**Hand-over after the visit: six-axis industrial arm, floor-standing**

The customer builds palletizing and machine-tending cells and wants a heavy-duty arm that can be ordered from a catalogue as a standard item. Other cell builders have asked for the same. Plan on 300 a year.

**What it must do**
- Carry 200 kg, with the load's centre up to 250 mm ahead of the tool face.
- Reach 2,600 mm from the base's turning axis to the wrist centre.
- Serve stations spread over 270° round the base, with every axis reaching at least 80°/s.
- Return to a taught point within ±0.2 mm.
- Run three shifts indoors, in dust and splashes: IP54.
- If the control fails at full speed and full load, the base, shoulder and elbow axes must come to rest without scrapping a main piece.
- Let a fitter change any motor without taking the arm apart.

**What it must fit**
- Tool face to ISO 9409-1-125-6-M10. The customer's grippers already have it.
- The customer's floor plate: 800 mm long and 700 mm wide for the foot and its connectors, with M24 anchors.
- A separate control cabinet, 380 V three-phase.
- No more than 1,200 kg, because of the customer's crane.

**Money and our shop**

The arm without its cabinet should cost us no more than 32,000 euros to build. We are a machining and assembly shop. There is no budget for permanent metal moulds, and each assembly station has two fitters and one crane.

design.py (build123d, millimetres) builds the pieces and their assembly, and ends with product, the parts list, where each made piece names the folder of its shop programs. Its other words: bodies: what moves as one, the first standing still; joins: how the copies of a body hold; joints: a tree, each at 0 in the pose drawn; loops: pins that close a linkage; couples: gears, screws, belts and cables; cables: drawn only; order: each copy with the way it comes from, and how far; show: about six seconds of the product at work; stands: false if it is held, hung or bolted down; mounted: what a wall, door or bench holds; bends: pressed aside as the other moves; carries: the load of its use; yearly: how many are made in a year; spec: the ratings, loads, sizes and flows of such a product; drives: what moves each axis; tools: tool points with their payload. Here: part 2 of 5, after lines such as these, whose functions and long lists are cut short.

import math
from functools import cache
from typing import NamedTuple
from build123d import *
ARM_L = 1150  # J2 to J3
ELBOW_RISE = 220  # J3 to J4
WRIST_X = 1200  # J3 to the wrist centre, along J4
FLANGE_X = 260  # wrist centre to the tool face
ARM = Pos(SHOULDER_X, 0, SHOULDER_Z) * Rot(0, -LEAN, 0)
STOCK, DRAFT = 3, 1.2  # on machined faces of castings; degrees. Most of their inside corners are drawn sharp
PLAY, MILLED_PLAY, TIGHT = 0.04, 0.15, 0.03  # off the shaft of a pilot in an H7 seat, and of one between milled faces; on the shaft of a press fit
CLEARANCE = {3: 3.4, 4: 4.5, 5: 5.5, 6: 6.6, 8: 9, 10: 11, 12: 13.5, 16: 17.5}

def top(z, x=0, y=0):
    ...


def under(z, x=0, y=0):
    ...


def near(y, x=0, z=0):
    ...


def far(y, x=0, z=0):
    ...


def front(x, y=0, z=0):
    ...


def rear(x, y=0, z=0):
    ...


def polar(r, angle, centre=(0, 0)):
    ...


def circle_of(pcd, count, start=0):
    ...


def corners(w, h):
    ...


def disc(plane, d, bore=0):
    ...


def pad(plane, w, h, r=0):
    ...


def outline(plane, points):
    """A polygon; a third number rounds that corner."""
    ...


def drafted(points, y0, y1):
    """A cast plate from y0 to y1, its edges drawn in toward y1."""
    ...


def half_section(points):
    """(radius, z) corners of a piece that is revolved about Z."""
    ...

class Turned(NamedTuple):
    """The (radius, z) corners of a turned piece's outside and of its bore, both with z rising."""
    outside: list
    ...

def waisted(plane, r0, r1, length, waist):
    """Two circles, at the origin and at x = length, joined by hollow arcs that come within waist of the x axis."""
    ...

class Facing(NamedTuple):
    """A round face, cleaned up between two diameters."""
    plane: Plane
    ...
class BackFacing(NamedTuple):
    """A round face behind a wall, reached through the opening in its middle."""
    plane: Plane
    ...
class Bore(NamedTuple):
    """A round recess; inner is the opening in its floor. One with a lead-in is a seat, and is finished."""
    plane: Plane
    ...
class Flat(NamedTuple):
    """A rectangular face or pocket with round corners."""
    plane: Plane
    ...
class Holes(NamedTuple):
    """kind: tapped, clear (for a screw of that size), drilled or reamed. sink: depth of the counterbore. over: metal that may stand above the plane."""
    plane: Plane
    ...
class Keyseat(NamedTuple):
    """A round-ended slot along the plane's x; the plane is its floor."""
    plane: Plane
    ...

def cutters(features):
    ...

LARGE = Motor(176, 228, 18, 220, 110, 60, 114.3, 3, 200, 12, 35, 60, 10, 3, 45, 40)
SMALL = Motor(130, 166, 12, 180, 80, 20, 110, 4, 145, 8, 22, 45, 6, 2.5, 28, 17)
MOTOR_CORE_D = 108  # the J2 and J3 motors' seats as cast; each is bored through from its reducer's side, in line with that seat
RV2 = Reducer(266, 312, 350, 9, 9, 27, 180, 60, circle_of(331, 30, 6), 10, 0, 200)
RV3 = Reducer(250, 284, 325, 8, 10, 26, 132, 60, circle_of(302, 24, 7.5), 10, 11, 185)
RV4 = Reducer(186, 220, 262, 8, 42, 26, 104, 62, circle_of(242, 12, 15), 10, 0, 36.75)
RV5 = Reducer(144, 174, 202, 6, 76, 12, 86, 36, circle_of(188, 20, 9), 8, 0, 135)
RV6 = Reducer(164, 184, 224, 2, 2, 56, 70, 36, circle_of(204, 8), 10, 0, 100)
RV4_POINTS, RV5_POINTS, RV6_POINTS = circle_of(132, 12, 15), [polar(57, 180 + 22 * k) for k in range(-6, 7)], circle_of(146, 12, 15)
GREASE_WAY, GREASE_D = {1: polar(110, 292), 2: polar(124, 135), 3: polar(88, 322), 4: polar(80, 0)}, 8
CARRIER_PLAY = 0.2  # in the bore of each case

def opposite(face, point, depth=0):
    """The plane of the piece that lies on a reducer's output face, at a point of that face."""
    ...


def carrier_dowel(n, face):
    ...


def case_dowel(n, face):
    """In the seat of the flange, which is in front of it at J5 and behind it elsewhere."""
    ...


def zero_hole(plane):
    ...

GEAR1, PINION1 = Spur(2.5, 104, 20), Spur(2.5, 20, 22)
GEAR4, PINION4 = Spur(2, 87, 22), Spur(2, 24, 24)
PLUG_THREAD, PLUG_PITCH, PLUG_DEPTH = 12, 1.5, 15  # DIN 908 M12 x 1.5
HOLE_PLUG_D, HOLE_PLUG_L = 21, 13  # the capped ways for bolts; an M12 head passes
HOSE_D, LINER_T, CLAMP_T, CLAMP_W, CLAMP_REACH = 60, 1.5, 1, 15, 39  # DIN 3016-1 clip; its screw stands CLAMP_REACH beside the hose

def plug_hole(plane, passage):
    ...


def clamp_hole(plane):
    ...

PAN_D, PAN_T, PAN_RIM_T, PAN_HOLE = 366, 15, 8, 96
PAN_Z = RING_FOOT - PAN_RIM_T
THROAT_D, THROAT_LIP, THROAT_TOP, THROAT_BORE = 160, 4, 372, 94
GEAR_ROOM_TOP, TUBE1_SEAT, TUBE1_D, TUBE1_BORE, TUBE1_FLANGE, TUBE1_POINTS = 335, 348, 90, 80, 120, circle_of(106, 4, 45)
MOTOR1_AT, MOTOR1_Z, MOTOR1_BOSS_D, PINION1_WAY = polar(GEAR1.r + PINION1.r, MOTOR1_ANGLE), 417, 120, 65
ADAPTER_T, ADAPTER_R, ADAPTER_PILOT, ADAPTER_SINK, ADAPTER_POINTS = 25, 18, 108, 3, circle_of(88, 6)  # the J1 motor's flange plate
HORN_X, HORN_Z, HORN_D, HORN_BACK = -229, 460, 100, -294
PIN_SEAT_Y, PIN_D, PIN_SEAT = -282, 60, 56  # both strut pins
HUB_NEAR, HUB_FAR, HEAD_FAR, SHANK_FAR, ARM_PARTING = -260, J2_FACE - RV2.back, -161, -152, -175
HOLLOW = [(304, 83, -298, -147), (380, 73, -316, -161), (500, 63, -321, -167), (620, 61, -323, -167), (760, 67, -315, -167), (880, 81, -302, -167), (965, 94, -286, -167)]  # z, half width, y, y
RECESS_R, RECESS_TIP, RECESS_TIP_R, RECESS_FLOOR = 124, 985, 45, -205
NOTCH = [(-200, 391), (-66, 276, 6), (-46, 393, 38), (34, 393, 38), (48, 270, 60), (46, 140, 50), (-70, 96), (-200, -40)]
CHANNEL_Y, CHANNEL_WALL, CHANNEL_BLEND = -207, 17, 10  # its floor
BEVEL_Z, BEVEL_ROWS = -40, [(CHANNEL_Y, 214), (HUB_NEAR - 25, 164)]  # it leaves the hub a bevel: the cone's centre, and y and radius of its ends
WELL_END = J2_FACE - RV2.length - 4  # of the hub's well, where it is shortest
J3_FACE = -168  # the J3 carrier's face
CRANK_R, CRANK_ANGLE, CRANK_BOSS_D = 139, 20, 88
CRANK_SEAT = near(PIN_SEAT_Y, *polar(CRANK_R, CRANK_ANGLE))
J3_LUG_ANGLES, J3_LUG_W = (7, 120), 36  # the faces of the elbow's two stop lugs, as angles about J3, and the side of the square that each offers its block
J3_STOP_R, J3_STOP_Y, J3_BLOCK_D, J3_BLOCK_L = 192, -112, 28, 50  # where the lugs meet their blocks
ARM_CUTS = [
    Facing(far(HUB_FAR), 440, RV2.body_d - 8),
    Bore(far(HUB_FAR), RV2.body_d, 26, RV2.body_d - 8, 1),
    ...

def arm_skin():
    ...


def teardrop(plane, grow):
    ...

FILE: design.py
@cache
def arm_rooms():
    """The hose's way from the notch through the shank to the elbow's recess, and the wells of both reducers."""
    with BuildPart() as way:
        loft([pad(top(z, 0, (y0 + y1) / 2), 2 * half, y1 - y0, 22) for z, half, y0, y1 in HOLLOW])
        with BuildPart():
            y0 = CHANNEL_Y + CHANNEL_WALL
            loft([pad(top(z, 0, (y0 + y1) / 2), 2 * half, y1 - y0, 16) for z, half, y1 in ((110, 130, -84), (190, 100, -90), (250, 60, -122), (315, 50, -154))], ruled=True)
            extrude(disc(near(0), RV2.body_d + 64), 300, mode=Mode.SUBTRACT)
        with BuildPart() as channel:
            extrude(outline(near(CHANNEL_Y), NOTCH), 160)
            fillet([e for e in channel.faces().sort_by(Axis.Y)[-1].edges() if e.center().X < NOTCH[2][0] and e.center().Z > 250], CHANNEL_BLEND)
            loft([disc(near(y, 0, BEVEL_Z), 2 * r) for y, r in BEVEL_ROWS], mode=Mode.SUBTRACT)
        with BuildPart() as recess:
            loft([teardrop(near(RECESS_FLOOR), 0), teardrop(near(RECESS_FLOOR - 140), 12)])
            fillet(recess.faces().sort_by(Axis.Y)[-1].edges(), 8)
    r = RV2.body_d / 2
    with BuildPart() as hub:
        well = [(0, 25), (r - STOCK, 25), (r - STOCK, -22), (r + 2, -28), (r + 2, WELL_END - 2 - HUB_FAR, 6), (r - 22, HUB_NEAR + 20 - HUB_FAR, 20), (0, HUB_NEAR + 20 - HUB_FAR)]
        revolve(far(HUB_FAR).location * half_section(well), Axis.Y)
        extrude(disc(CRANK_SEAT, CRANK_BOSS_D + 4), PIN_SEAT_Y - WELL_END, mode=Mode.SUBTRACT)
    r = RV3.flange_d / 2 + 4
    with BuildPart() as head:
        well = [(0, 50), (r, 50), (r, STOCK), (50, STOCK), (45, -25, 5), (0, -25)]
        revolve(far(HEAD_FAR, 0, ARM_L).location * half_section(well), Axis((0, 0, ARM_L), (0, 1, 0)))
    return [way.part, hub.part, head.part]


def make_lower_arm():
    with BuildPart() as arm:
        add(arm_skin())
        add(arm_rooms(), mode=Mode.SUBTRACT)
        add(cutters(ARM_CUTS), mode=Mode.SUBTRACT)
    return arm.part


# In an overrun of J3 a lug of the elbow crushes one of these two blocks of soft aluminium, which is then renewed
J3_BLOCK_BOLT = Holes(top(J3_BLOCK_L), [(0, 0)], "clear", 6, J3_BLOCK_L + 1, sink=36)


def j3_block_blank():
    with BuildPart() as blank:
        extrude(disc(top(0), J3_BLOCK_D), J3_BLOCK_L)
    return blank.part


def make_j3_stop_block():
    with BuildPart() as block:
        add(j3_block_blank())
        add(J3_BLOCK_BOLT.cutters(), mode=Mode.SUBTRACT)
    return block.part


# ---------------------------------------------------------------- elbow housing: origin on J3, x along the forearm
BARREL_R, BARREL_WALL, SEAM_X, BULKHEAD_X, BULKHEAD_T = 146, 26, 348, 245, 22
ELBOW_DRUM_R, ELBOW_NEAR, ELBOW_FAR, ELBOW_WEB, ELBOW_WEB_GAP = 171, J3_FACE + RV3.back, 70, 28, 4
MOTOR3_Y = J3_FACE + RV3.length + ELBOW_WEB_GAP + ELBOW_WEB  # the motor sits deep in the drum, on a web close behind its reducer
MOTOR4_Z = 67  # over J4
MOTOR4_Y = math.sqrt((GEAR4.r + PINION4.r) ** 2 - MOTOR4_Z**2)
NECK_ROWS = [(-130, 244, 142), (0, 290, 84), (ELBOW_FAR - 4, 260, 96)]  # y, and the front corner of the web between drum and barrel
SLOPE = [(BULKHEAD_X - STOCK, 420), (BULKHEAD_X - STOCK, ELBOW_RISE + 121), (-62, ELBOW_RISE - 2, 140), (-152, 70), (-230, 70), (-230, 420)]  # the open back
# The walls of the neck bear 20 MPa of tension with the rated load at rest, 33 at 1.65 g, and 28 either way from J4's peak torque; the A356 endures 55.
J3_LUG_ROOT, J3_LUG_TIP, J3_LUG_NEAR = ELBOW_DRUM_R - 10, J3_STOP_R + J3_LUG_W / 2, J3_STOP_Y - J3_LUG_W / 2
J3_LUG_FACES = [[polar(J3_LUG_ROOT, a + toe), (*polar(ELBOW_DRUM_R, a), 6), (*polar(J3_LUG_TIP, a), 2)] for a, toe in zip(J3_LUG_ANGLES, (-15, 15))]
FRONT_LUG, FRONT_LUG_FAR = [*J3_LUG_FACES[0], (202, 116), (150, 100)], J3_LUG_NEAR + J3_LUG_W  # on the drum's front, backed by the neck
REAR_LUG, REAR_LUG_FAR = [*J3_LUG_FACES[1], (-56, 208, 20), (0, J3_LUG_ROOT)], J3_STOP_Y + J3_LUG_W  # in the open back, backed by the near wall
FLUTES = [(24, 260), (13.5, 272), (3, 274), (-8, 264)]  # angle above J4 on the barrel, front end
FLUTE_W = 15
HOSE_IN_X, HOSE_IN_Z = 180, ELBOW_RISE - 62
HOSE_BOSS_D, HOSE_BOSS_Y, NECK_BLEND = 124, -84, 16  # the boss inside the hose's hole, and the radius between walls and bulkhead
SILL = [(BULKHEAD_X - STOCK, 420), (BULKHEAD_X - STOCK, ELBOW_RISE - 22, NECK_BLEND), (150, ELBOW_RISE - 36, 200), (-200, ELBOW_RISE - 36), (-200, 420)]  # the far wall's top, under the J4 motor
SILL_Y, SILL_END = 90, 40  # from the bulkhead back to that x the far wall is thickened in to that y
ELBOW_CLAMP = Plane((240, -BARREL_R, HOSE_IN_Z), (0, 0, -1), (0, -1, 0))
ELBOW_PLUGS = [far(MOTOR3_Y, -122), top(ELBOW_RISE + BARREL_R + 4, 296)]  # the inlets of J3 and J4
SEAM_PAD, SEAM_PAD_Z = 18, BARREL_R + 5  # the mastering pads of J4, one on each side of the seam
J4_FACE = SEAM_X + RV4.back  # the J4 carrier's face

ELBOW_DOWELS = [case_dowel(3, near(J3_FACE)), case_dowel(4, front(J4_FACE, 0, ELBOW_RISE))]
ELBOW_PAD = top(ELBOW_RISE + SEAM_PAD_Z, SEAM_X - SEAM_PAD / 2 - 2)
J4_SEAT, MOTOR4_SEAT = front(SEAM_X, 0, ELBOW_RISE), rear(BULKHEAD_X, MOTOR4_Y, ELBOW_RISE + MOTOR4_Z)
TUBE4_D, SEAL4_D, SEAL4_W = 45, 62, 8
ELBOW_CUTS = [
    Facing(near(ELBOW_NEAR), 332, RV3.body_d - 8, over=10),
    Bore(near(ELBOW_NEAR), RV3.body_d, 26, RV3.body_d - 8, 1),
    Holes(near(ELBOW_NEAR), RV3.case_points, "tapped", 10, 24),
    Bore(near(MOTOR3_Y - ELBOW_WEB), LARGE.pilot_d, ELBOW_WEB + 1, MOTOR_CORE_D, 0.5),
    Facing(far(MOTOR3_Y), 240, MOTOR_CORE_D),
    Bore(far(MOTOR3_Y), LARGE.pilot_d + 1, 0.4, MOTOR_CORE_D),
    *plug_hole(ELBOW_PLUGS[0], ELBOW_WEB + 2),
    Holes(far(MOTOR3_Y), LARGE.points, "tapped", LARGE.screw, 20),
    Facing(J4_SEAT, 2 * BARREL_R + 6, RV4.body_d - 8),
    Bore(J4_SEAT, RV4.body_d, 22, RV4.body_d - 8, 1),
    Bore(front(BULKHEAD_X + BULKHEAD_T, 0, ELBOW_RISE), SEAL4_D, SEAL4_W + 1, TUBE4_D + 3, 0.5),
    Holes(J4_SEAT, RV4.case_points, "tapped", 10, 22),
    Facing(MOTOR4_SEAT, SMALL.corner_d + 4, 58, over=14),
    Bore(MOTOR4_SEAT, SMALL.pilot_d, SMALL.pilot_h + 1, 58, 0.5),
    Holes(MOTOR4_SEAT, SMALL.points, "tapped", SMALL.screw, 16),
    *plug_hole(ELBOW_PLUGS[1], 44)[1:],
    *ELBOW_DOWELS,
    zero_hole(ELBOW_PAD), zero_hole(rear(2 - ELBOW_DRUM_R, -100)),
    *clamp_hole(ELBOW_CLAMP),
]


def neck(y, x, z):
    draft = abs(y) * math.tan(math.radians(DRAFT))
    return outline(near(y), [(-150 + draft, 70), (-100, 20), (120, -60), (165 - draft, 10), (178 - draft, 72 + abs(y) / 10, 30), (x, z), (x - 20, 168), (-135 + draft, 168)])


@cache
def elbow_skin():
    with BuildPart() as skin:
        extrude(disc(front(SEAM_X + STOCK, 0, ELBOW_RISE), 2 * BARREL_R), -SEAM_X - STOCK - 150)
        for plane, reach in ((near(0), STOCK - ELBOW_NEAR), (far(0), ELBOW_FAR)):
            extrude(disc(plane, 2 * ELBOW_DRUM_R), reach, taper=DRAFT)
        loft([neck(*row) for row in NECK_ROWS], ruled=True)
        add(drafted(FRONT_LUG, FRONT_LUG_FAR, J3_LUG_NEAR))
        with BuildPart() as motor_pad:
            extrude(pad(far(0, BULKHEAD_X + 35, MOTOR4_SEAT.origin.Z), 86, SMALL.frame + 11), MOTOR4_Y + SMALL.frame / 2 + 3, taper=DRAFT)
            fillet(motor_pad.faces().sort_by(Axis.Y)[-1].edges().sort_by(Axis.Z)[-1], 20)
        extrude(disc(ELBOW_PLUGS[1], 24), -14, taper=-8)
        extrude(pad(ELBOW_PAD, SEAM_PAD, SEAM_PAD, 4), -9, taper=-8)
        extrude(pad(ELBOW_CLAMP.shift_origin(ELBOW_CLAMP.from_local_coords((CLAMP_REACH / 2, 0, 0))), 62, 18, 6), -60, taper=-3)
        for angle, end in FLUTES:
            y, z = polar(BARREL_R + FLUTE_W / 2 - 5, 180 - angle, (0, ELBOW_RISE))
            with BuildSketch(Plane((end, y, z), (1, 0, 0), (0, 0, 1))):
                SlotOverall(2 * (end + 170), FLUTE_W, align=(Align.MAX, Align.CENTER))
                split(bisect_by=Plane.XZ)
            revolve(axis=Axis((0, y, z), (1, 0, 0)), mode=Mode.SUBTRACT)
    return skin.part


@cache
def elbow_rooms():
    """The open back with its cable room, and the rooms of the J3 and J4 gearing."""
    with BuildPart() as back:
        r = BARREL_R - BARREL_WALL
        revolve(rear(BULKHEAD_X - STOCK, 0, ELBOW_RISE).location * half_section([(0, 0), (r, 0, NECK_BLEND), (r, 420), (0, 420)]), Axis((0, 0, ELBOW_RISE), (1, 0, 0)))
        extrude(disc(near(0), 2 * ELBOW_DRUM_R + 4), 160, both=True, mode=Mode.SUBTRACT)
        extrude(disc(near(HOSE_BOSS_Y, HOSE_IN_X, HOSE_IN_Z), HOSE_BOSS_D), 50, taper=-12, mode=Mode.SUBTRACT)
        extrude(outline(top(0), [(BULKHEAD_X, SILL_Y), (BULKHEAD_X, BARREL_R), (SILL_END - 120, BARREL_R), (SILL_END, SILL_Y)]), 2 * ELBOW_RISE, mode=Mode.SUBTRACT)
        extrude(outline(near(0), SLOPE), 170, both=True)
        extrude(outline(near(12), SILL), -158)
        extrude(disc(near(-50, HOSE_IN_X, HOSE_IN_Z), HOSE_D + 12), 120)
        with BuildPart():  # the stop block's way to the rear lug
            add(drafted([(0, 0), *(polar(ELBOW_RISE, J3_LUG_ANGLES[1] + a) for a in (-1, 30))], REAR_LUG_FAR, -BARREL_R))
            extrude(disc(near(0), 2 * ELBOW_DRUM_R), BARREL_R, mode=Mode.SUBTRACT)
        add(drafted(REAR_LUG, REAR_LUG_FAR, J3_LUG_NEAR), mode=Mode.SUBTRACT)
    r, web = RV3.body_d / 2, ELBOW_NEAR - MOTOR3_Y
    with BuildPart() as j3:
        well = [(0, 25), (r - STOCK, 25), (r - STOCK, -22), (r + 2, -28), (ELBOW_DRUM_R - 19, -48, 10), (ELBOW_DRUM_R - 19, web + ELBOW_WEB, 10), (MOTOR_CORE_D / 2, web + ELBOW_WEB), (MOTOR_CORE_D / 2, web - STOCK),
                (ELBOW_DRUM_R - 19, web - STOCK, 12), (ELBOW_DRUM_R - 14, web - BARREL_R - 20), (0, web - BARREL_R - 20)]
        revolve(near(ELBOW_NEAR).location * half_section(well), Axis.Y)
    r, floor = RV4.body_d / 2, BULKHEAD_X + BULKHEAD_T - SEAM_X
    with BuildPart() as j4:
        well = [(0, 25), (r - STOCK, 25), (r - STOCK, -18), (r + 2, -24), (r + 2, floor, 5), (TUBE4_D / 2 + 2, floor), (TUBE4_D / 2 + 2, floor - 40), (0, floor - 40)]
        revolve(J4_SEAT.location * half_section(well), Axis(J4_SEAT.origin, J4_SEAT.z_dir))
        extrude(disc(MOTOR4_SEAT.offset(10), 60), -78)
    return [back.part, j3.part, j4.part]


def make_elbow_housing():
    with BuildPart() as elbow:
        add(elbow_skin())
        for room in elbow_rooms():
            add(room, mode=Mode.SUBTRACT)
        add(cutters(ELBOW_CUTS), mode=Mode.SUBTRACT)
    return elbow.part


# ---------------------------------------------------------------- forearm: origin on J4, over J3
ROOT_X, ROOT_WALL = SEAM_X + 3, 22
COVER_Y, COVER_X, COVER_R, COVER_WAIST = 107, 618, 106, 95  # the near seat, centre of the rear end, both ends' radius
FAR_SIDE = 33  # the far side stands so much further out, for the J5 reducer and its motor
FAR_COVER_Y = COVER_Y + FAR_SIDE
CHEEK_Y, FORK_X, CROWN = 85, 985, 4
FORK_R, CAP_SEAT_R, CAP_SEAT_H = 25, 6, 66  # the cheeks' root radius, which is small only at mid height, where the hole plugs sit
SWELL = [(ROOT_X, 145, 145, 2), (390, 145, 145, 2), (432, 144, 143, 2), (474, 139, 138, 2.07), (516, 130, 128, 2.25), (558, 117, 116, 2.6), (600, 106, 108, 3.2), (645, 100, 102, 3.8), (690, 96, 96, 4)]  # x, half width, half height, fullness
CAVITY = [(J4_FACE + ROOT_WALL + STOCK, 130, 130, 2), (478, 121, 124, 2.1), (520, 100, 114, 2.3), (570, 84, 99, 2.9), (627, 80, 91, 3.6), (685, 79, 89, 4), (742, 78, 88, 4), (800, 78, 87, 4), (857, 78, 86, 4), (915, 78, 86, 4), (972, 78, 86, 4)]
WINDOW_X, WINDOW_END, WINDOW_H, WINDOW_R, CHEEK_WEB, RIM_WALL = 572, 962, 138, 60, 12, 10
RIM_BLEND = 12  # the radius between the far rim and the J5 reducer's boss
TOP_PADS, TOP_PAD_Z = (660, 918), 114
BELT_PITCH, BELT_W, PULLEY_TEETH, BELT5_TEETH, BELT6_TEETH = 8, 20, 28, 120, 160
MOTOR5_X, MOTOR6_X = (WRIST_X - (n - PULLEY_TEETH) * BELT_PITCH / 2 for n in (BELT5_TEETH, BELT6_TEETH))
PLATE_Y, PLATE_W, PLATE_H, PLATE_T, PLATE_POINTS = 96, 140, 172, 8, corners(60, 155)
COVER_POINTS = [(524, 0), (940, -82), (940, 82), (1085, -85), (1085, 85)]
SUPPORT_D, SUPPORT_OD, SUPPORT_W = 70, 110, 20  # bearing 6014
HOUSING_PCD = 140
HOUSING_D, HOUSING_FLANGE, HOUSING_T, HOUSING_POINTS, HOUSING_FLOAT = 122, 156, 8, circle_of(HOUSING_PCD, 12), 1  # its housing finds its own place in the cheek
HOUSING_SEAT = near(HOUSING_T - COVER_Y, WRIST_X)
DRIVER_WAYS = Holes(front(FORK_X), RV4_POINTS, "drilled", HOLE_PLUG_D, FORK_X - CAVITY[-1][0] + 1)  # the root's bolts go in through these on a long straight driver
J4_OUTLET = far(BARREL_R, J4_FACE + ROOT_WALL / 2)
FOREARM_PAD = top(SEAM_PAD_Z, ROOT_X + SEAM_PAD / 2 + 2)
J5_FACE = 42  # the J5 carrier's face
J5_SEAT = far(J5_FACE + RV5.flange_at, WRIST_X)
PLATE_SEATS = [far(PLATE_Y + FAR_SIDE, MOTOR5_X), near(-PLATE_Y, MOTOR6_X)]
ROOT_BOLTS = Holes(front(J4_FACE + ROOT_WALL), RV4_POINTS, "clear", 10, ROOT_WALL + 1)
FOREARM_DOWELS = [carrier_dowel(4, front(J4_FACE)), case_dowel(5, near(J5_FACE, WRIST_X))]
FOREARM_CUTS = [
    Facing(rear(J4_FACE - 4), RV4.flange_d + 2, 100),
    Bore(rear(J4_FACE - 4), RV4.out_d, 4, 100, 0.5),
    BackFacing(ROOT_BOLTS.plane, 156, 100),
    Holes(rear(J4_FACE), RV4_POINTS, "clear", 10, ROOT_WALL + 1),
    Facing(near(-COVER_Y, COVER_X), 2 * COVER_R + 3, over=26),
    *(Flat(side, WRIST_X - COVER_X + 2 * COVER_R + 2, 2 * COVER_R + 2, COVER_R) for side in (far(FAR_COVER_Y, (COVER_X + WRIST_X) / 2), near(-COVER_Y, (COVER_X + WRIST_X) / 2))),
    *(Flat(seat, PLATE_W + 14, PLATE_H + 3, 9, over=COVER_Y - PLATE_Y) for seat in PLATE_SEATS),
    Bore(far(FAR_COVER_Y, WRIST_X), RV5.flange_d + 1, FAR_COVER_Y - J5_SEAT.origin.Y, RV5.body_d - 8),
    Bore(J5_SEAT, RV5.body_d, J5_SEAT.origin.Y - CHEEK_Y + 1, RV5.body_d - 8, 1),
    Bore(near(-COVER_Y, WRIST_X), HOUSING_FLANGE + 2, HOUSING_T, HOUSING_D - 8),
    Bore(HOUSING_SEAT, HOUSING_D + HOUSING_FLOAT, -HOUSING_SEAT.origin.Y - CHEEK_Y + 1, HOUSING_D - 8),
    Holes(HOUSING_SEAT, HOUSING_POINTS, "tapped", 8, -HOUSING_SEAT.origin.Y - CHEEK_Y + 3),
    DRIVER_WAYS,
    *plug_hole(J4_OUTLET, BARREL_R - GREASE_WAY[4][0] + 4)[1:], Holes(opposite(front(J4_FACE), GREASE_WAY[4]), [(0, 0)], "drilled", GREASE_D, ROOT_WALL / 2),
    *FOREARM_DOWELS,
    zero_hole(FOREARM_PAD), zero_hole(top(COVER_R + 0.5, WRIST_X, -94)),
    Holes(J5_SEAT, RV5.case_points, "tapped", 8, 25),
    *(Holes(seat, PLATE_POINTS, "tapped", 8, 18) for seat in PLATE_SEATS),
    *(Holes(side, COVER_POINTS, "tapped", 5, 16) for side in (far(FAR_COVER_Y), near(-COVER_Y))),
    *(Holes(top(TOP_PAD_Z, x), [(-16, 0), (16, 0)], "tapped", 6, 10) for x in TOP_PADS),
]


def swell(x, half_w, half_h, fullness):
    """A section across the forearm; fullness 2 is an ellipse, 5 nearly a box."""
    turns = [math.radians(a) for a in range(0, 360, 15)]
    reach = [(abs(math.cos(t)) ** fullness + abs(math.sin(t)) ** fullness) ** (-1 / fullness) for t in turns]
    with BuildSketch(front(x)) as s:
        add(Face(Wire([Edge.make_spline([(half_w * r * math.cos(t), half_h * r * math.sin(t)) for r, t in zip(reach, turns)], periodic=True, parameters=list(range(len(turns) + 1)))])))
    return s.sketch


@cache
def forearm_skin():
    with BuildPart() as skin:
        for side in (-COVER_Y - STOCK, FAR_COVER_Y + STOCK):
            loft([waisted(near(y, COVER_X), COVER_R + up, COVER_R + up, WRIST_X - COVER_X, COVER_WAIST + up) for y, up in ((0, CROWN), (side, 0))])
        loft([swell(*row) for row in SWELL])
        for x in TOP_PADS:
            extrude(pad(top(TOP_PAD_Z, x), 56, 30, 12), -20, taper=-6)
        extrude(pad(FOREARM_PAD, SEAM_PAD, SEAM_PAD, 4), -9, taper=-8)
        extrude(disc(J4_OUTLET, 22), -8, taper=-8)
    return skin.part


@cache
def forearm_rooms():
    """The motors' room with its side windows and the cheeks' pockets, the J4 well, and the fork's gap with both bores."""
    with BuildPart() as room:
        loft([swell(*row) for row in CAVITY])
        extrude(disc(near(CHEEK_WEB - COVER_Y, COVER_X), 2 * (COVER_R + CHEEK_WEB)), 30, taper=-15, mode=Mode.SUBTRACT)  # the wall follows the near cover's sunk seat
        extrude(pad(near(0, (WINDOW_X + WINDOW_END) / 2), WINDOW_END - WINDOW_X, WINDOW_H, WINDOW_R), BARREL_R + 4, both=True)
        with BuildPart():
            extrude(pad(near(-CHEEK_Y - CHEEK_WEB, (WINDOW_END - WINDOW_R + WRIST_X) / 2), WRIST_X - WINDOW_END + WINDOW_R, WINDOW_H), 53)
            extrude(disc(near(-CHEEK_Y, WRIST_X), HOUSING_FLANGE + 14), 70, mode=Mode.SUBTRACT)
        with BuildPart() as pocket:  # the far side's raised rim is a thin wall, with bosses for the cover, the motor plate and the reducer
            extrude(waisted(near(CHEEK_Y + CHEEK_WEB, COVER_X), COVER_R - RIM_WALL, COVER_R - RIM_WALL, WRIST_X - COVER_X, COVER_WAIST - RIM_WALL), -53)
            extrude(pad(far(CHEEK_Y, ROOT_X), 2 * (WINDOW_X - ROOT_X), 4 * COVER_R), COVER_Y + 11 - CHEEK_Y, mode=Mode.SUBTRACT)
            for plan in (*(disc(far(CHEEK_Y, x, z), 24) for x, z in COVER_POINTS), *(pad(far(CHEEK_Y, MOTOR5_X + x, z * 1.1), 24, 34, 8) for x, z in PLATE_POINTS), disc(far(CHEEK_Y, WRIST_X), RV5.flange_d + 14)):
                extrude(plan, 70, mode=Mode.SUBTRACT)
            fillet(pocket.edges().filter_by(Axis.Y).sort_by(Axis.X)[-2:], RIM_BLEND)
        r = RV4.flange_d / 2 + 4
        revolve(rear(J4_FACE - 4).location * half_section([(0, 70), (r, 70), (r, STOCK), (50, STOCK), (50, -40), (0, -40)]), Axis.X)
    with BuildPart() as fork:
        for r, half_height in ((FORK_R, 130), (CAP_SEAT_R, CAP_SEAT_H / 2)):
            extrude(pad(top(0, FORK_X + 200), 400, 2 * CHEEK_Y, r), half_height, both=True)
        extrude(disc(far(0, WRIST_X), RV5.body_d - 2 * STOCK), BARREL_R)
        extrude(disc(near(0, WRIST_X), HOUSING_D - 2 * STOCK), BARREL_R)
    return [room.part, fork.part]


def make_forearm():
    with BuildPart() as forearm:
        add(forearm_skin())
        add(forearm_rooms(), mode=Mode.SUBTRACT)
        add(cutters(FOREARM_CUTS), mode=Mode.SUBTRACT)
    return forearm.part


# ---------------------------------------------------------------- side cover: its rim lies on z = 0, x as in the forearm
COVER_H, COVER_WALL, COVER_BOSS_D, COVER_SEAT = 41, 5, 22, 13
COVER_ROWS = [(-STOCK, 0, 0), (10, 0.5, 0), (15, 3, 1), (COVER_H - 3, 29, 14), (COVER_H, 36, 18)]  # height, how far the edge draws in, how far the rear end's centre moves back
COVER_BOLTS = Holes(top(COVER_H), COVER_POINTS, "clear", 5, COVER_H + 1, sink=COVER_H - COVER_SEAT)
COVER_CUTS = [Flat(under(0, (COVER_X + WRIST_X) / 2), WRIST_X - COVER_X + 2 * COVER_R + 6, 2 * COVER_R + 6, COVER_R, band=42), COVER_BOLTS]


def cover_level(z, inset, back):
    return waisted(top(z, COVER_X - back), COVER_R - inset, COVER_R - inset, WRIST_X - COVER_X + back, COVER_WAIST - inset * 0.87)


@cache
def cover_skin():
    with BuildPart() as skin:
        loft([cover_level(*row) for row in COVER_ROWS], ruled=True)
    return skin.part


@cache
def cover_room():
    rows = [(-STOCK, COVER_WALL, 0), (11, COVER_WALL + 1, 0), (COVER_H - COVER_WALL, 35, 14)]
    with BuildPart() as room:
        loft([cover_level(*row) for row in rows], ruled=True)
        for x, y in COVER_POINTS:
            extrude(disc(top(-STOCK, x, y), COVER_BOSS_D), COVER_H, taper=-2, mode=Mode.SUBTRACT)
    return room.part


def make_side_cover():
    with BuildPart() as cover:
        add(cover_skin())
        add(cover_room(), mode=Mode.SUBTRACT)
        add(cutters(COVER_CUTS), mode=Mode.SUBTRACT)
    return cover.part


# ---------------------------------------------------------------- wrist body: origin at the wrist centre
FORK_GAP = 5  # between the wrist and the cheeks, which both stay as cast
WRIST_R, WRIST_HALF, WRIST_WALL, J6_SEAT_X, J5_SWING = 90, CHEEK_Y - FORK_GAP, 12, 174, 120
J6_FACE = J6_SEAT_X + RV6.back
CARTRIDGE_D, CARTRIDGE_FLANGE, CARTRIDGE_POINTS, CARTRIDGE_WELL_D = 70, 104, circle_of(87, 6), HOUSING_D + 10
J5_WELL_Y, J5_WELL_D, J5_WELL_X = J5_FACE + 4 + STOCK, RV5.body_d + 6, 56  # the well round the J5 reducer is open behind that x
NOSE_ROOM_D = 70  # round the J6 reducer's nose and its mitre gear
CARTRIDGE_SEAT, WRIST_PLUGS = near(-68), [under(-96, 84), under(-89, 0, -18)]
WRIST_DOWELS = [carrier_dowel(5, near(J5_FACE)), case_dowel(6, front(J6_FACE))]
WRIST_CUTS = [
    Facing(front(J6_SEAT_X), RV6.flange_d + 6, RV6.body_d - 8),
    Bore(front(J6_SEAT_X), RV6.body_d, RV6.length - RV6.back + 2, 2 * (WRIST_HALF - WRIST_WALL), 1),
    Holes(front(J6_SEAT_X), RV6.case_points, "tapped", 10, 17),
    Facing(far(J5_FACE + 4), RV5.body_d + 2, RV5.out_d - 8),
    Bore(far(J5_FACE + 4), RV5.out_d, 4, 0, 0.5),
    Holes(far(J5_FACE), RV5_POINTS, "tapped", 12, 20),
    Facing(CARTRIDGE_SEAT, CARTRIDGE_FLANGE + 3, CARTRIDGE_D - 8),
    Bore(CARTRIDGE_SEAT, CARTRIDGE_D, 22, CARTRIDGE_D - 8, 1),
    Holes(CARTRIDGE_SEAT, CARTRIDGE_POINTS, "tapped", 6, 13),
    *(f for p in WRIST_PLUGS for f in plug_hole(p, 0)[:2]),
    *WRIST_DOWELS,
    zero_hole(top(WRIST_R, 0, -60)), zero_hole(top(RV6.flange_d / 2 - 2, J6_SEAT_X - 30)),  # J6's gauge sits on the tool flange's pin hole
]


@cache
def wrist_skin():
    r = RV6.flange_d / 2
    lean = J5_SWING - 3 - 90  # the shoulders that clear the cheeks, which fall away toward their waist
    with BuildPart() as skin:
        revolve(front(0).location * half_section([(0, -20), (WRIST_R + 1, -20), (WRIST_R + 1, 0), (WRIST_R + 4, 55, 200), (r - 1, J6_SEAT_X - 22, 60), (r - 1, J6_SEAT_X + STOCK), (0, J6_SEAT_X + STOCK)]), Axis.X)
        extrude(pad(front(0), 300, 300), -30, mode=Mode.SUBTRACT)
        tip = (COVER_R + 1 + FORK_GAP) / math.cos(math.radians(lean))
        for s in (-1, 1):
            extrude(outline(near(s * WRIST_HALF), [(-30, -150), polar(175, lean - 90, (tip, 0)), (tip, 0, 25), polar(175, 90 - lean, (tip, 0)), (-30, 150)]), -s * 60, taper=-DRAFT, mode=Mode.SUBTRACT)
            extrude(disc(near(0), 2 * WRIST_R + 3), s * WRIST_HALF, taper=DRAFT)
        for well in (disc(far(J5_WELL_Y), J5_WELL_D), pad(far(J5_WELL_Y, J5_WELL_X - 100), 200, 300)):
            extrude(well, 55, taper=-DRAFT, mode=Mode.SUBTRACT)
    return skin.part


@cache
def wrist_rooms():
    """The mitre gears' room with its bores. Its walls follow the outside, but for the bosses of the J5 bolts and the cartridge."""
    r, inside = RV6.body_d / 2 - STOCK, WRIST_R - WRIST_WALL
    with BuildPart() as room:
        revolve(front(0).location * half_section([(0, 0), (inside - 1, 0), (inside + 4, 60, 200), (r - 1, 110, 200), (r - 1, J6_SEAT_X), (0, J6_SEAT_X)]), Axis.X)
        extrude(disc(near(0), 2 * inside), WRIST_HALF, both=True)
        extrude(pad(front(-WRIST_R), 2 * (WRIST_HALF - WRIST_WALL), 300), 300, mode=Mode.INTERSECT)
        for boss in (pad(far(10, J5_WELL_X + 6 - 100), 200, 300), disc(far(J5_FACE - 8), J5_WELL_D + 2 * WRIST_WALL), disc(near(-46), CARTRIDGE_WELL_D + 2 * WRIST_WALL + 4)):
            extrude(boss, WRIST_HALF, mode=Mode.SUBTRACT)
        extrude(disc(front(0), NOSE_ROOM_D), J6_SEAT_X)
        extrude(disc(near(0), NOSE_ROOM_D - 2), -NOSE_ROOM_D / 2 + 2)
        extrude(disc(front(J6_SEAT_X - 11), 2 * r), 36)
        extrude(disc(CARTRIDGE_SEAT.offset(STOCK), CARTRIDGE_WELL_D), 35)
        extrude(disc(near(0), CARTRIDGE_D - 2 * STOCK), WRIST_HALF + 25)
    return room.part


def make_wrist_body():
    with BuildPart() as wrist:
        add(wrist_skin())
        add(wrist_rooms(), mode=Mode.SUBTRACT)
        add(cutters(WRIST_CUTS), mode=Mode.SUBTRACT)
    return wrist.part


# ---------------------------------------------------------------- spur gears
BACKLASH = 0.15
GEAR1_PILOT, GEAR1_BOLTS = 110, Holes(top(GEAR1.width), circle_of(134, 6), "clear", 8, GEAR1.width + 1, sink=9)
GEAR4_PILOT, GEAR4_BOLTS = 58, Holes(top(GEAR4.width), circle_of(74, 6), "clear", 6, GEAR4.width + 1, sink=10)
GEAR_LIFT = 10  # of the J1 centre gear over the carrier
GEAR4_DEPTH = RV4.length + 4  # of the J4 centre gear's seat behind the carrier's face
PINION1_L, PINION1_HUB_D, PINION1_HUB_L, PINION1_NECK_D, PINION1_BORE_L, PINION1_RELIEF, PINION1_RELIEF_D = 103, 54, 62, 42, 57, 6, 43
PINION4_HUB_D, PINION4_HUB_L = 40, 34
KEY_PLAY = 0.3  # over a key's back


def toothed(plane, gear):
    """Involute teeth, with a gap on +x."""
    base, tip, root = gear.r * math.cos(math.radians(20)), gear.r + gear.module, gear.r - 1.25 * gear.module

    def half_gap(r):
        involute = [math.tan(a) - a for a in (math.acos(base / max(r, base)), math.radians(20))]
        return math.degrees((math.pi * gear.module + 2 * BACKLASH) / (4 * gear.r) + involute[0] - involute[1])

    start, step = max(root, base), 360 / gear.teeth
    with BuildSketch(plane) as s:
        edges = []
        for k in range(gear.teeth):
            rise, fall = ([polar(r, (k + n) * step + way * half_gap(r)) for r in (root, start, (start + tip) / 2, tip)] for n, way in ((0, 1), (1, -1)))
            edges += [Edge.make_three_point_arc(*rise[1:]), Edge.make_line(rise[-1], fall[-1]), Edge.make_three_point_arc(*fall[1:]), Edge.make_line(fall[0], polar(root, (k + 1) * step + half_gap(root)))]
            if start > root:
                edges += [Edge.make_line(*rise[:2]), Edge.make_line(*fall[:2])]
        add(Face(Wire(edges)))
    return s.sketch


def keyway(plane, motor, play=0):
    reach = motor.shaft_d / 2 + motor.key_out + KEY_PLAY
    return pad(plane.shift_origin(plane.from_local_coords((reach / 2, 0, 0))), reach, motor.key_w + play)


def gear_blank(gear, pilot):
    tip = gear.r + gear.module
    return Turned([(tip, 0), (tip, gear.width)], [(pilot / 2 + 0.5, 0), (pilot / 2, 0.5), (pilot / 2, gear.width)])


def centre_gear(gear, pilot, bolts):
    with BuildPart() as wheel:
        extrude(toothed(top(0), gear), gear.width)
        add(cutters([Bore(under(0), pilot, gear.width, lead=0.5), bolts]), mode=Mode.SUBTRACT)
    return wheel.part


def make_j1_centre_gear():
    return centre_gear(GEAR1, GEAR1_PILOT, GEAR1_BOLTS)


def make_j4_centre_gear():
    return centre_gear(GEAR4, GEAR4_PILOT, GEAR4_BOLTS)


def pinion_blank(gear, hub_d, length, inside):
    tip, back = gear.r + gear.module, length - gear.width
    return Turned([(hub_d / 2 - 1, 0), (hub_d / 2, 1), (hub_d / 2, back), (tip, back), (tip, length)], inside)


def cut_teeth(gear, length):
    """What the hob takes from the blank."""
    plane = top(length - gear.width)
    return disc(plane, 2 * gear.r + 4 * gear.module) - toothed(plane, gear)


PINION1_BOLT = Holes(top(PINION1_L), [(0, 0)], "clear", 12, PINION1_L - PINION1_BORE_L + 1, sink=13)
PINION4_SET = Holes(Plane((0, PINION4_HUB_D / 2, PINION4_HUB_L / 2), (1, 0, 0), (0, 1, 0)), [(0, 0)], "tapped", 6, 12)
PINION4_L = PINION4_HUB_L + PINION4.width
PINION1_BLANK = pinion_blank(PINION1, PINION1_HUB_D, PINION1_L, [(LARGE.shaft_d / 2 + 0.5, 0), (LARGE.shaft_d / 2, 0.5), (LARGE.shaft_d / 2, PINION1_BORE_L), (0, PINION1_BORE_L), (0, PINION1_L)])
PINION4_BLANK = pinion_blank(PINION4, PINION4_HUB_D, PINION4_L, [(SMALL.shaft_d / 2 + 0.5, 0), (SMALL.shaft_d / 2, 0.5), (SMALL.shaft_d / 2, PINION4_L)])


def make_j1_pinion():
    with BuildPart() as pinion:
        revolve(PINION1_BLANK.section(), Axis.Z)
        extrude(cut_teeth(PINION1, PINION1_L), PINION1.width, mode=Mode.SUBTRACT)
        extrude(disc(top(PINION1_HUB_L), PINION1_HUB_D + 2, PINION1_NECK_D), PINION1_L - PINION1.width - PINION1_HUB_L, mode=Mode.SUBTRACT)  # the hob runs out here
        extrude(disc(under(PINION1_BORE_L), PINION1_RELIEF_D), PINION1_RELIEF, mode=Mode.SUBTRACT)  # and the broach here
        extrude(keyway(top(0), LARGE), PINION1_BORE_L - 1, mode=Mode.SUBTRACT)
        add(PINION1_BOLT.cutters(), mode=Mode.SUBTRACT)
    return pinion.part


def make_j4_pinion():
    with BuildPart() as pinion:
        revolve(PINION4_BLANK.section(), Axis.Z)
        extrude(cut_teeth(PINION4, PINION4_L), PINION4.width, mode=Mode.SUBTRACT)
        extrude(keyway(top(0), SMALL), PINION4_L, mode=Mode.SUBTRACT)
        add(PINION4_SET.cutters(), mode=Mode.SUBTRACT)
    return pinion.part


# ---------------------------------------------------------------- J1 motor flange
ADAPTER_BOLTS = Holes(top(ADAPTER_T - LARGE.pilot_h - 2), ADAPTER_POINTS, "clear", 8, ADAPTER_T, sink=9)
ADAPTER_CUTS = [Bore(under(0), ADAPTER_PILOT, ADAPTER_SINK, PINION1_WAY, 0.5), Bore(top(ADAPTER_T), LARGE.pilot_d, LARGE.pilot_h + 2, PINION1_WAY, 0.5), ADAPTER_BOLTS,
                Holes(top(ADAPTER_T), LARGE.points, "tapped", LARGE.screw, ADAPTER_T + 4)]

def adapter_blank():
    with BuildPart() as blank:
        with BuildSketch():
            RectangleRounded(LARGE.frame, LARGE.frame, ADAPTER_R)
            Circle(PINION1_WAY / 2, mode=Mode.SUBTRACT)
        extrude(amount=ADAPTER_T)
    return blank.part


def make_j1_motor_flange():
    with BuildPart() as flange:
        add(adapter_blank())
        add(cutters(ADAPTER_CUTS), mode=Mode.SUBTRACT)
    return flange.part


# ---------------------------------------------------------------- cable tubes: the flange stands on z = 0
class Tube(NamedTuple):
    d: float
    bore: float
    length: float
    flange_d: float
    bolts: Holes
    pilot_d: float  # under the flange; the J1 tube is centred by its flange
    track: float  # how far below the flange the lip seal runs, on a hardened and ground band


TUBE_FLANGE_T, TUBE_PILOT_L, TUBE_LEAD, SLEEVE_T, SLEEVE_TIGHT, GLAND_T = 6, 5, (2.25, 6), 1, 0.4, 12
TUBE1_L = TUBE1_SEAT - TUBE_FLANGE_T - PAN_Z + 4
TUBE1 = Tube(TUBE1_D, TUBE1_BORE, TUBE1_L, TUBE1_FLANGE - PLAY, Holes(under(0), TUBE1_POINTS, "clear", 6, TUBE_FLANGE_T + 1), 0, TUBE1_L - PAN_T - 1)
TUBE4 = Tube(TUBE4_D, 38, J4_FACE - BULKHEAD_X + 1, 92, Holes(top(TUBE_FLANGE_T), circle_of(78, 4), "clear", 5, TUBE_FLANGE_T + 1), RV4.bore - PLAY, J4_FACE - BULKHEAD_X - BULKHEAD_T + 3)


def tube_blank(tube):
    r, bore, flange, end, pilot = tube.d / 2, tube.bore / 2, tube.flange_d / 2, -tube.length, tube.pilot_d / 2
    neck = [(r, -TUBE_PILOT_L), (pilot - 0.5, -TUBE_PILOT_L), (pilot, 0.5 - TUBE_PILOT_L), (pilot, 0)] if pilot else [(r, 0)]
    return Turned([(r - TUBE_LEAD[0], end), (r, end + TUBE_LEAD[1]), *neck, (flange, 0), (flange, TUBE_FLANGE_T - 0.5), (flange - 0.5, TUBE_FLANGE_T)], [(bore + 0.3, end), (bore, end + 0.3), (bore, TUBE_FLANGE_T - 1), (bore + 1, TUBE_FLANGE_T)])


def cable_tube(tube):
    with BuildPart() as piece:
        revolve(tube_blank(tube).section(), Axis.Z)
        add(tube.bolts.cutters(), mode=Mode.SUBTRACT)
    return piece.part


def make_j1_cable_tube():
    return cable_tube(TUBE1)


def make_j4_cable_tube():
    return cable_tube(TUBE4)


def tube_liner(tube):
    """A thin sleeve that springs into the bore. It stands out of the tube's free end, so that no cable meets steel."""
    with BuildPart() as liner:
        extrude(disc(top(-tube.length - 4), tube.bore + SLEEVE_TIGHT, tube.bore - 2 * SLEEVE_T), tube.length + TUBE_FLANGE_T + 3 - GLAND_T * bool(tube.pilot_d))
    return liner.part


# Rubber glands grip the cables at the turning end of each twisting length, and that of J4 seals the forearm. Each cable is pressed in through a slit, which is drawn shut
POWER_D, SIGNAL_D = {1: 15, 2: 17, 3: 17, 4: 10, 5: 10, 6: 10}, 7
HOSE_FOOT, GLAND_WEB, GLAND_SQUEEZE = (-8, -9.5), 3, 0.6
THROAT_ANGLES = {(1, True): 66, (1, False): 90, (2, True): 38, (2, False): 13}  # the power and encoder cables of J1 and J2, round the hose
WRIST_LANES = {(n, power): (7 if n == 6 else -7, 7 if power else -7) for n in (5, 6) for power in (True, False)}


def cable_d(n, power):
    return POWER_D[n] if power else SIGNAL_D


THROAT_LANES = {lead: polar((HOSE_D + cable_d(*lead)) / 2 + GLAND_WEB, angle, HOSE_FOOT) for lead, angle in THROAT_ANGLES.items()}


def gland(bore, holes):
    with BuildPart() as plug:
        with BuildSketch():
            Circle((bore + GLAND_SQUEEZE) / 2)
            for centre, d in holes:
                with Locations(centre):
                    Circle(d / 2, mode=Mode.SUBTRACT)
        extrude(amount=GLAND_T)
    return plug.part


def make_j1_gland():
    return gland(THROAT_BORE, [(HOSE_FOOT, HOSE_D), *((centre, cable_d(*lead)) for lead, centre in THROAT_LANES.items())])


def make_j4_gland():
    return gland(TUBE4.bore, [(centre, cable_d(*lead)) for lead, centre in WRIST_LANES.items()])


# ---------------------------------------------------------------- wrist drive
B6005, B6014 = (25, 47, 12), (SUPPORT_D, SUPPORT_OD, SUPPORT_W)  # bore, outside, width
CARTRIDGE_IN, CARTRIDGE_T, CARTRIDGE_OUT = -21, 12, 43  # along z from its seat
SUPPORT_Z, CROSS_BEARINGS_Z, CROSS_SEAL_D = 17, (-13, 19), 40
CLIP70, CLIP47 = (67, 2.5), (49.5, 1.75)  # DIN 471 and DIN 472: groove, thickness
CARTRIDGE_BOLTS = Holes(top(CARTRIDGE_T), CARTRIDGE_POINTS, "clear", 6, CARTRIDGE_T + 1, sink=7)
MITRE_MODULE, MITRE_TEETH, MITRE_FACE, MITRE_BACK, MITRE_HUB_D = 2.5, 24, 12, 46, 44  # the back, from the apex of the cones
PULLEY_Y, PULLEY_HUB_D, PULLEY_HUB_L, PULLEY_RIM, PULLEY_FLANGE_D = 109, 44, 8, 1.5, 78
BELT_BACK, BELT_LAND, BELT_TOOTH = 1.5, 0.7, [(1.1, 3.1), (2.2, 1.9), (2.8, 0)]  # HTD 8M: half a tooth, along and deep
BELT_Y = PULLEY_Y + PULLEY_HUB_L + PULLEY_RIM + BELT_W / 2 + 0.5
CROSS_ENDS = (-47, 73)
CROSS_STEPS = (MITRE_BACK + CARTRIDGE_SEAT.origin.Y, PULLEY_Y + CARTRIDGE_SEAT.origin.Y)  # the shoulders of mitre gear and pulley
KEY_L, KEY_SEAT, CROSS_KEYS_Z = 20, 3.5, (-34.5, 60)  # DIN 6885 A 6 x 6 x 20


SUPPORT_GROOVE = (CLIP70[0], SUPPORT_Z + SUPPORT_W, CLIP70[1] + 0.15)  # diameter, z, width
CROSS_GROOVE = (CLIP47[0], CROSS_BEARINGS_Z[1] + B6005[2], CLIP47[1] + 0.1)


def cartridge_blank():
    pilot, flange, journal, bore, seal = (CARTRIDGE_D - PLAY) / 2, CARTRIDGE_FLANGE / 2, SUPPORT_D / 2, B6005[1] / 2, CROSS_SEAL_D / 2
    return Turned([(pilot - 1, CARTRIDGE_IN), (pilot, CARTRIDGE_IN + 1), (pilot, 0), (flange, 0), (flange, CARTRIDGE_T), (journal + 2.5, CARTRIDGE_T), (journal + 2.5, SUPPORT_Z), (journal, SUPPORT_Z), (journal, CARTRIDGE_OUT - 1), (journal - 1, CARTRIDGE_OUT)],
                  [(seal + 0.5, CARTRIDGE_IN), (seal, CARTRIDGE_IN + 0.5), (seal, CROSS_BEARINGS_Z[0]), (bore, CROSS_BEARINGS_Z[0]), (bore, CARTRIDGE_OUT - 1), (bore + 1, CARTRIDGE_OUT)])


def make_cartridge():
    with BuildPart() as cartridge:
        revolve(cartridge_blank().section(), Axis.Z)
        extrude(disc(top(SUPPORT_GROOVE[1]), SUPPORT_D + 2, SUPPORT_GROOVE[0]), SUPPORT_GROOVE[2], mode=Mode.SUBTRACT)
        extrude(disc(top(CROSS_GROOVE[1]), CROSS_GROOVE[0]), CROSS_GROOVE[2], mode=Mode.SUBTRACT)
        add(CARTRIDGE_BOLTS.cutters(), mode=Mode.SUBTRACT)
    return cartridge.part


# The support bearing's housing hangs under z = 0, its flange's outer face. It is screwed down only once the bearing has centred it on the cartridge,
# and screws in its two jacking threads draw it off again, bearing and all. Its twelve screws, at 15 kN each, hold 27 kN by friction; J4's peak or its brake asks 17.
HOUSING_DEPTH = COVER_Y + CARTRIDGE_SEAT.origin.Y - SUPPORT_Z
HOUSING_L, HOUSING_LIP_D = HOUSING_DEPTH + 3, 100
HOUSING_HOLES = [Holes(top(0), HOUSING_POINTS, "clear", 8, HOUSING_T + 1), Holes(top(0), circle_of(HOUSING_PCD, 2, 105), "tapped", 6, HOUSING_T + 2)]


def housing_blank():
    r, flange, seat, lip = HOUSING_D / 2, HOUSING_FLANGE / 2, (SUPPORT_OD - TIGHT) / 2, HOUSING_LIP_D / 2
    return Turned([(r - 1, -HOUSING_L), (r, 1 - HOUSING_L), (r, -HOUSING_T), (flange, -HOUSING_T), (flange, -0.5), (flange - 0.5, 0)], [(lip, -HOUSING_L), (lip, -HOUSING_DEPTH), (seat, -HOUSING_DEPTH), (seat, -1), (seat + 1, 0)])


def make_support_housing():
    with BuildPart() as housing:
        revolve(housing_blank().section(), Axis.Z)
        add(cutters(HOUSING_HOLES), mode=Mode.SUBTRACT)
    return housing.part


# The J5 input cover closes the back of the reducer over the carrier's bolts. Its flange stands on z = 0, the case's rim; its lip seal goes in from the spigot's side.
J5_SKIRT, LID_D, LID_T, LID_SPIGOT, LID_HOLE = 7, 172, 6, 6, 42  # the case reaches J5_SKIRT beyond the carrier
SEAL5_D, SEAL5_W, LID_CORD, LID_GROOVE = 52, 7, 2, (141, -4.4, 2.8)  # the O-ring's groove: diameter, z, width
LID_BOLTS = Holes(top(LID_T), circle_of(160, 8, 22.5), "clear", 4, LID_T + 1)
LID_PORTS = [top(LID_T, *polar(54, a)) for a in (-14, 14)]  # with J5 at zero each stands over a way in the carrier
LID_HOLES = [LID_BOLTS, *(Holes(p, [(0, 0)], "tapped", PLUG_THREAD, LID_T + LID_SPIGOT + 3, pitch=PLUG_PITCH) for p in LID_PORTS)]


def lid_blank():
    r, spigot, seal, hole = LID_D / 2, (RV5.out_d + CARRIER_PLAY - PLAY) / 2, SEAL5_D / 2, LID_HOLE / 2
    return Turned([(spigot - 0.5, -LID_SPIGOT), (spigot, 0.5 - LID_SPIGOT), (spigot, 0), (r, 0), (r, LID_T - 0.5), (r - 0.5, LID_T)],
                  [(seal + 0.5, -LID_SPIGOT), (seal, 0.5 - LID_SPIGOT), (seal, SEAL5_W + 1 - LID_SPIGOT), (hole, SEAL5_W + 1 - LID_SPIGOT), (hole, LID_T)])


def make_j5_input_cover():
    with BuildPart() as lid:
        revolve(lid_blank().section(), Axis.Z)
        extrude(disc(top(LID_GROOVE[1]), LID_D, LID_GROOVE[0]), LID_GROOVE[2], mode=Mode.SUBTRACT)
        add(cutters(LID_HOLES), mode=Mode.SUBTRACT)
    return lid.part


def keyseat(z, length, shaft_d, depth, width):
    """On the shaft's +x side."""
    return Keyseat(Plane((shaft_d / 2 - depth, 0, z), (0, 0, 1), (1, 0, 0)), length, width, depth + 1)


CROSS_KEYSEATS = [keyseat(z, KEY_L, SMALL.shaft_d, KEY_SEAT, SMALL.key_w) for z in CROSS_KEYS_Z]
CROSS_SEAT_D = B6005[0] + 0.01  # k5
CROSS_COLLAR_D, CROSS_COLLAR = 30, (CROSS_BEARINGS_Z[0] + B6005[2], CROSS_BEARINGS_Z[1])


def cross_shaft_blank():
    end, seat, collar = (SMALL.shaft_d - PLAY / 2) / 2, CROSS_SEAT_D / 2, CROSS_COLLAR_D / 2
    (z0, z5), (z1, z4), (z2, z3) = CROSS_ENDS, CROSS_STEPS, CROSS_COLLAR
    return Turned([(end - 1, z0), (end, z0 + 1), (end, z1), (seat - 0.5, z1), (seat, z1 + 1), (seat, z2), (collar, z2), (collar, z3), (seat, z3), (seat, z4 - 1), (seat - 0.5, z4), (end, z4), (end, z5 - 1), (end - 1, z5)], [(0, z0), (0, z5)])


def make_cross_shaft():
    with BuildPart() as shaft:
        revolve(cross_shaft_blank().section(), Axis.Z)
        add(cutters(CROSS_KEYSEATS), mode=Mode.SUBTRACT)
    return shaft.part


def make_key():
    with BuildPart() as key:
        extrude(keyseat(0, KEY_L, SMALL.shaft_d, KEY_SEAT, SMALL.key_w).plan(), SMALL.key_w)
    return key.part


SLOT_TRAVEL, PLATE_BORE = 6, SMALL.pilot_d + 0.4
PLATE_TAPS = Holes(top(PLATE_T), SMALL.points, "tapped", SMALL.screw, PLATE_T + 3)


def make_motor_plate():
    with BuildPart() as plate:
        with BuildSketch():
            RectangleRounded(PLATE_W, PLATE_H, 10)
            Circle(PLATE_BORE / 2, mode=Mode.SUBTRACT)
            with Locations(*PLATE_POINTS):  # the belt is tensioned along these
                SlotCenterToCenter(SLOT_TRAVEL, CLEARANCE[8], mode=Mode.SUBTRACT)
        extrude(amount=PLATE_T)
        add(PLATE_TAPS.cutters(), mode=Mode.SUBTRACT)
    return plate.part


def hub_set_screw(hub_d, z):
    return Holes(Plane((0, hub_d / 2, z), (1, 0, 0), (0, 1, 0)), [(0, 0)], "tapped", 5, (hub_d - SMALL.shaft_d) / 2 + 1)


PULLEY_SET, MITRE_SET = hub_set_screw(PULLEY_HUB_D, PULLEY_HUB_L - 3), hub_set_screw(MITRE_HUB_D, MITRE_BACK - 5)
PITCH_R = PULLEY_TEETH * BELT_PITCH / (2 * math.pi)


def make_pulley():
    r, face = PITCH_R - BELT_LAND, BELT_W + 1
    groove = [(r + 0.5, 3.2)] + [(r - deep - 0.25, along + 0.25) for along, deep in BELT_TOOTH[1::-1]]
    with BuildPart() as pulley:
        with BuildSketch(top(PULLEY_HUB_L + PULLEY_RIM)):
            Circle(r)
            with PolarLocations(0, PULLEY_TEETH, 180 / PULLEY_TEETH):
                Polygon(*groove, *[(x, -y) for x, y in groove[::-1]], align=None, mode=Mode.SUBTRACT)
        extrude(amount=face)
        for z in (PULLEY_HUB_L, PULLEY_HUB_L + PULLEY_RIM + face):
            extrude(disc(top(z), PULLEY_FLANGE_D), PULLEY_RIM)
        extrude(disc(top(0), PULLEY_HUB_D), PULLEY_HUB_L)
        extrude(disc(top(0), SMALL.shaft_d), 40, mode=Mode.SUBTRACT)
        extrude(keyway(top(0), SMALL), 40, mode=Mode.SUBTRACT)
        add(PULLEY_SET.cutters(), mode=Mode.SUBTRACT)
    return pulley.part


def belt(teeth):
    """Round a pulley at the origin and an equal one along +x."""
    span, half_turn = (teeth - PULLEY_TEETH) * BELT_PITCH / 2, math.pi * PITCH_R

    def point(s, deep):
        r, way = PITCH_R - BELT_LAND - deep, 1
        if s > span + half_turn:
            s, way = s - span - half_turn, -1
        x, y = (s, r) if s < span else polar(r, 90 - math.degrees((s - span) / PITCH_R), (span, 0))
        return (x, y) if way > 0 else (span - x, -y)

    tooth = [(-along, deep) for along, deep in BELT_TOOTH[::-1]] + BELT_TOOTH
    with BuildPart() as loop:
        with BuildSketch(top(-BELT_W / 2)):
            with Locations((span / 2, 0)):
                SlotCenterToCenter(span, 2 * (PITCH_R + BELT_BACK))
            Polygon(*[point((k + 0.5) * BELT_PITCH + along, deep) for k in range(teeth) for along, deep in tooth][::-1], align=None, mode=Mode.SUBTRACT)
        extrude(amount=BELT_W)
    return loop.part


def make_j5_belt():
    return belt(BELT5_TEETH)


def make_j6_belt():
    return belt(BELT6_TEETH)


def make_mitre_gear():
    """The apex of its pitch cone is the origin, and a tooth stands on +x."""
    m, cone = MITRE_MODULE, MITRE_MODULE * MITRE_TEETH / math.sqrt(2)
    inner = 1 - MITRE_FACE / cone

    def on_cone(height, k=1.0):  # on the back cone, over the pitch circle
        return k * (cone + height) / math.sqrt(2), k * (cone - height) / math.sqrt(2)

    flank = [(-1.35 * m, 0.94 * m), (-0.5 * m, 0.88 * m), (0, 0.74 * m), (0.5 * m, 0.55 * m), (m, 0.3 * m)]  # height, half thickness
    with BuildPart() as tooth:
        loft([Face(Wire.make_polygon([(on_cone(h, k)[0], k * t, on_cone(h, k)[1]) for h, t in flank + [(h, -t) for h, t in flank[::-1]]])) for k in (inner + 0.002, 0.998)], ruled=True)
    with BuildPart() as gear:
        heel, toe = on_cone(-1.25 * m), on_cone(-1.25 * m, inner)
        revolve(half_section([(0, toe[1]), toe, heel, (MITRE_HUB_D / 2, heel[1] + heel[0] - MITRE_HUB_D / 2), (MITRE_HUB_D / 2, MITRE_BACK), (0, MITRE_BACK)]), Axis.Z)
        with PolarLocations(0, MITRE_TEETH):
            add(tooth.part)
        extrude(disc(top(0), SMALL.shaft_d), MITRE_BACK, mode=Mode.SUBTRACT)
        extrude(keyway(top(0), SMALL), MITRE_BACK, mode=Mode.SUBTRACT)
        add(MITRE_SET.cutters(), mode=Mode.SUBTRACT)
    return gear.part


# ---------------------------------------------------------------- tool flange: ISO 9409-1-125-6-M10, centred by its 80 H7 recess; its back lies on z = 0
FLANGE_L, FLANGE_D, FLANGE_LIP, COLLAR_BORE, COLLAR_L = FLANGE_X - J6_FACE, 177, 3, 170, 24
FLANGE_RECESS_D, FLANGE_RECESS, FLANGE_MOUTH, FLANGE_PILOT_D, FLANGE_PILOT = 80, 20, 1, 60, 4
FLANGE_BOLTS = Holes(top(FLANGE_L), RV6_POINTS, "clear", 8, FLANGE_L + 1, sink=9)
FLANGE_DOWEL = carrier_dowel(6, top(0))
FLANGE_HOLES = [FLANGE_BOLTS, FLANGE_DOWEL, Holes(top(FLANGE_L), circle_of(125, 6), "tapped", 10, 18), Holes(top(FLANGE_L), [polar(125 / 2, 90)], "reamed", 10, 12, spare=1.5)]


def flange_blank():
    r, lip, pilot, recess, floor = (COLLAR_BORE + 3 * TIGHT) / 2, FLANGE_D / 2, (FLANGE_PILOT_D - PLAY) / 2, FLANGE_RECESS_D / 2, FLANGE_L - FLANGE_RECESS
    return Turned([(pilot - 0.5, -FLANGE_PILOT), (pilot, 0.5 - FLANGE_PILOT), (pilot, 0), (r - 1, 0), (r, 1), (r, FLANGE_L - FLANGE_LIP), (lip, FLANGE_L - FLANGE_LIP), (lip, FLANGE_L - 1), (lip - 1, FLANGE_L)],
                  [(0, -FLANGE_PILOT), (0, floor), (recess, floor), (recess, FLANGE_L - FLANGE_MOUTH), (recess + FLANGE_MOUTH, FLANGE_L)])


def make_tool_flange():
    with BuildPart() as flange:
        revolve(flange_blank().section(), Axis.Z)
        add(cutters(FLANGE_HOLES), mode=Mode.SUBTRACT)
    return flange.part


def collar_blank():
    r, bore = FLANGE_D / 2, COLLAR_BORE / 2
    return Turned([(r, 0), (r, COLLAR_L - 0.5), (r - 0.5, COLLAR_L)], [(bore, 0), (bore, COLLAR_L - 0.8), (bore + 0.8, COLLAR_L)])


def make_flange_collar():
    with BuildPart() as collar:
        revolve(collar_blank().section(), Axis.Z)
    return collar.part


# ---------------------------------------------------------------- balancer strut: origin on the rear pin, x toward the front pin, z outward
STRUT_Y, EYE_D, EYE_IN, EYE_OUT, EYE_NECK_W, EYE_NECK_X, EYE_LIP_D, CAP_T = -322, 136, -36, 30, 86, 77, 80, 6
B22210 = (50, 90, 28)  # the sealed type
STUD_M, STUD_L = 20, 16
CAP_GRIP, CAP_LAND, CAP_REBATE, CAP_ROOM = 0.08, 6, 1.2, 2.5
PIN_COLLAR_D, PIN_COLLAR_L, PIN_ABUTMENT_D, PIN_RELIEF_R, PIN_TIGHT = 74, 10, 58, 2, 0.06
PIN_SHOULDER, PIN_WASHER_T = PIN_SEAT_Y - STRUT_Y - B22210[2] / 2, 5
CRANK = (ARM * CRANK_SEAT.location).position
STRUT_L = math.hypot(CRANK.X - HORN_X, CRANK.Z - HORN_Z)
STRUT = Plane((HORN_X, STRUT_Y, HORN_Z), (CRANK.X - HORN_X, 0, CRANK.Z - HORN_Z), (0, -1, 0)).location
CYLINDER_D, STRUT_COLLAR_D, COLLAR_SEAM_X = 88, 93, 93
# The gas fills the tube on both sides of the ported piston, the head and the hollow rod: 1110 cm3, of which the rod displaces 153 with the arm right forward.
ROD_D, ROD_BORE, PISTON_D, PISTON_L, PISTON_PORTS, GLAND_L, HEAD_BORE, HEAD_WALL = 45, 35, 76, 16, circle_of(60, 6), 26, 72, 14
BELLOWS_X, BELLOWS_END, BELLOWS_FOLDS, CUFF_D, CUFF_L, HEAD_X = 110, 276, 13, 64, 7, 468
BELLOWS_WALL, BAND_W, BAND_T = 2, 6, 0.6
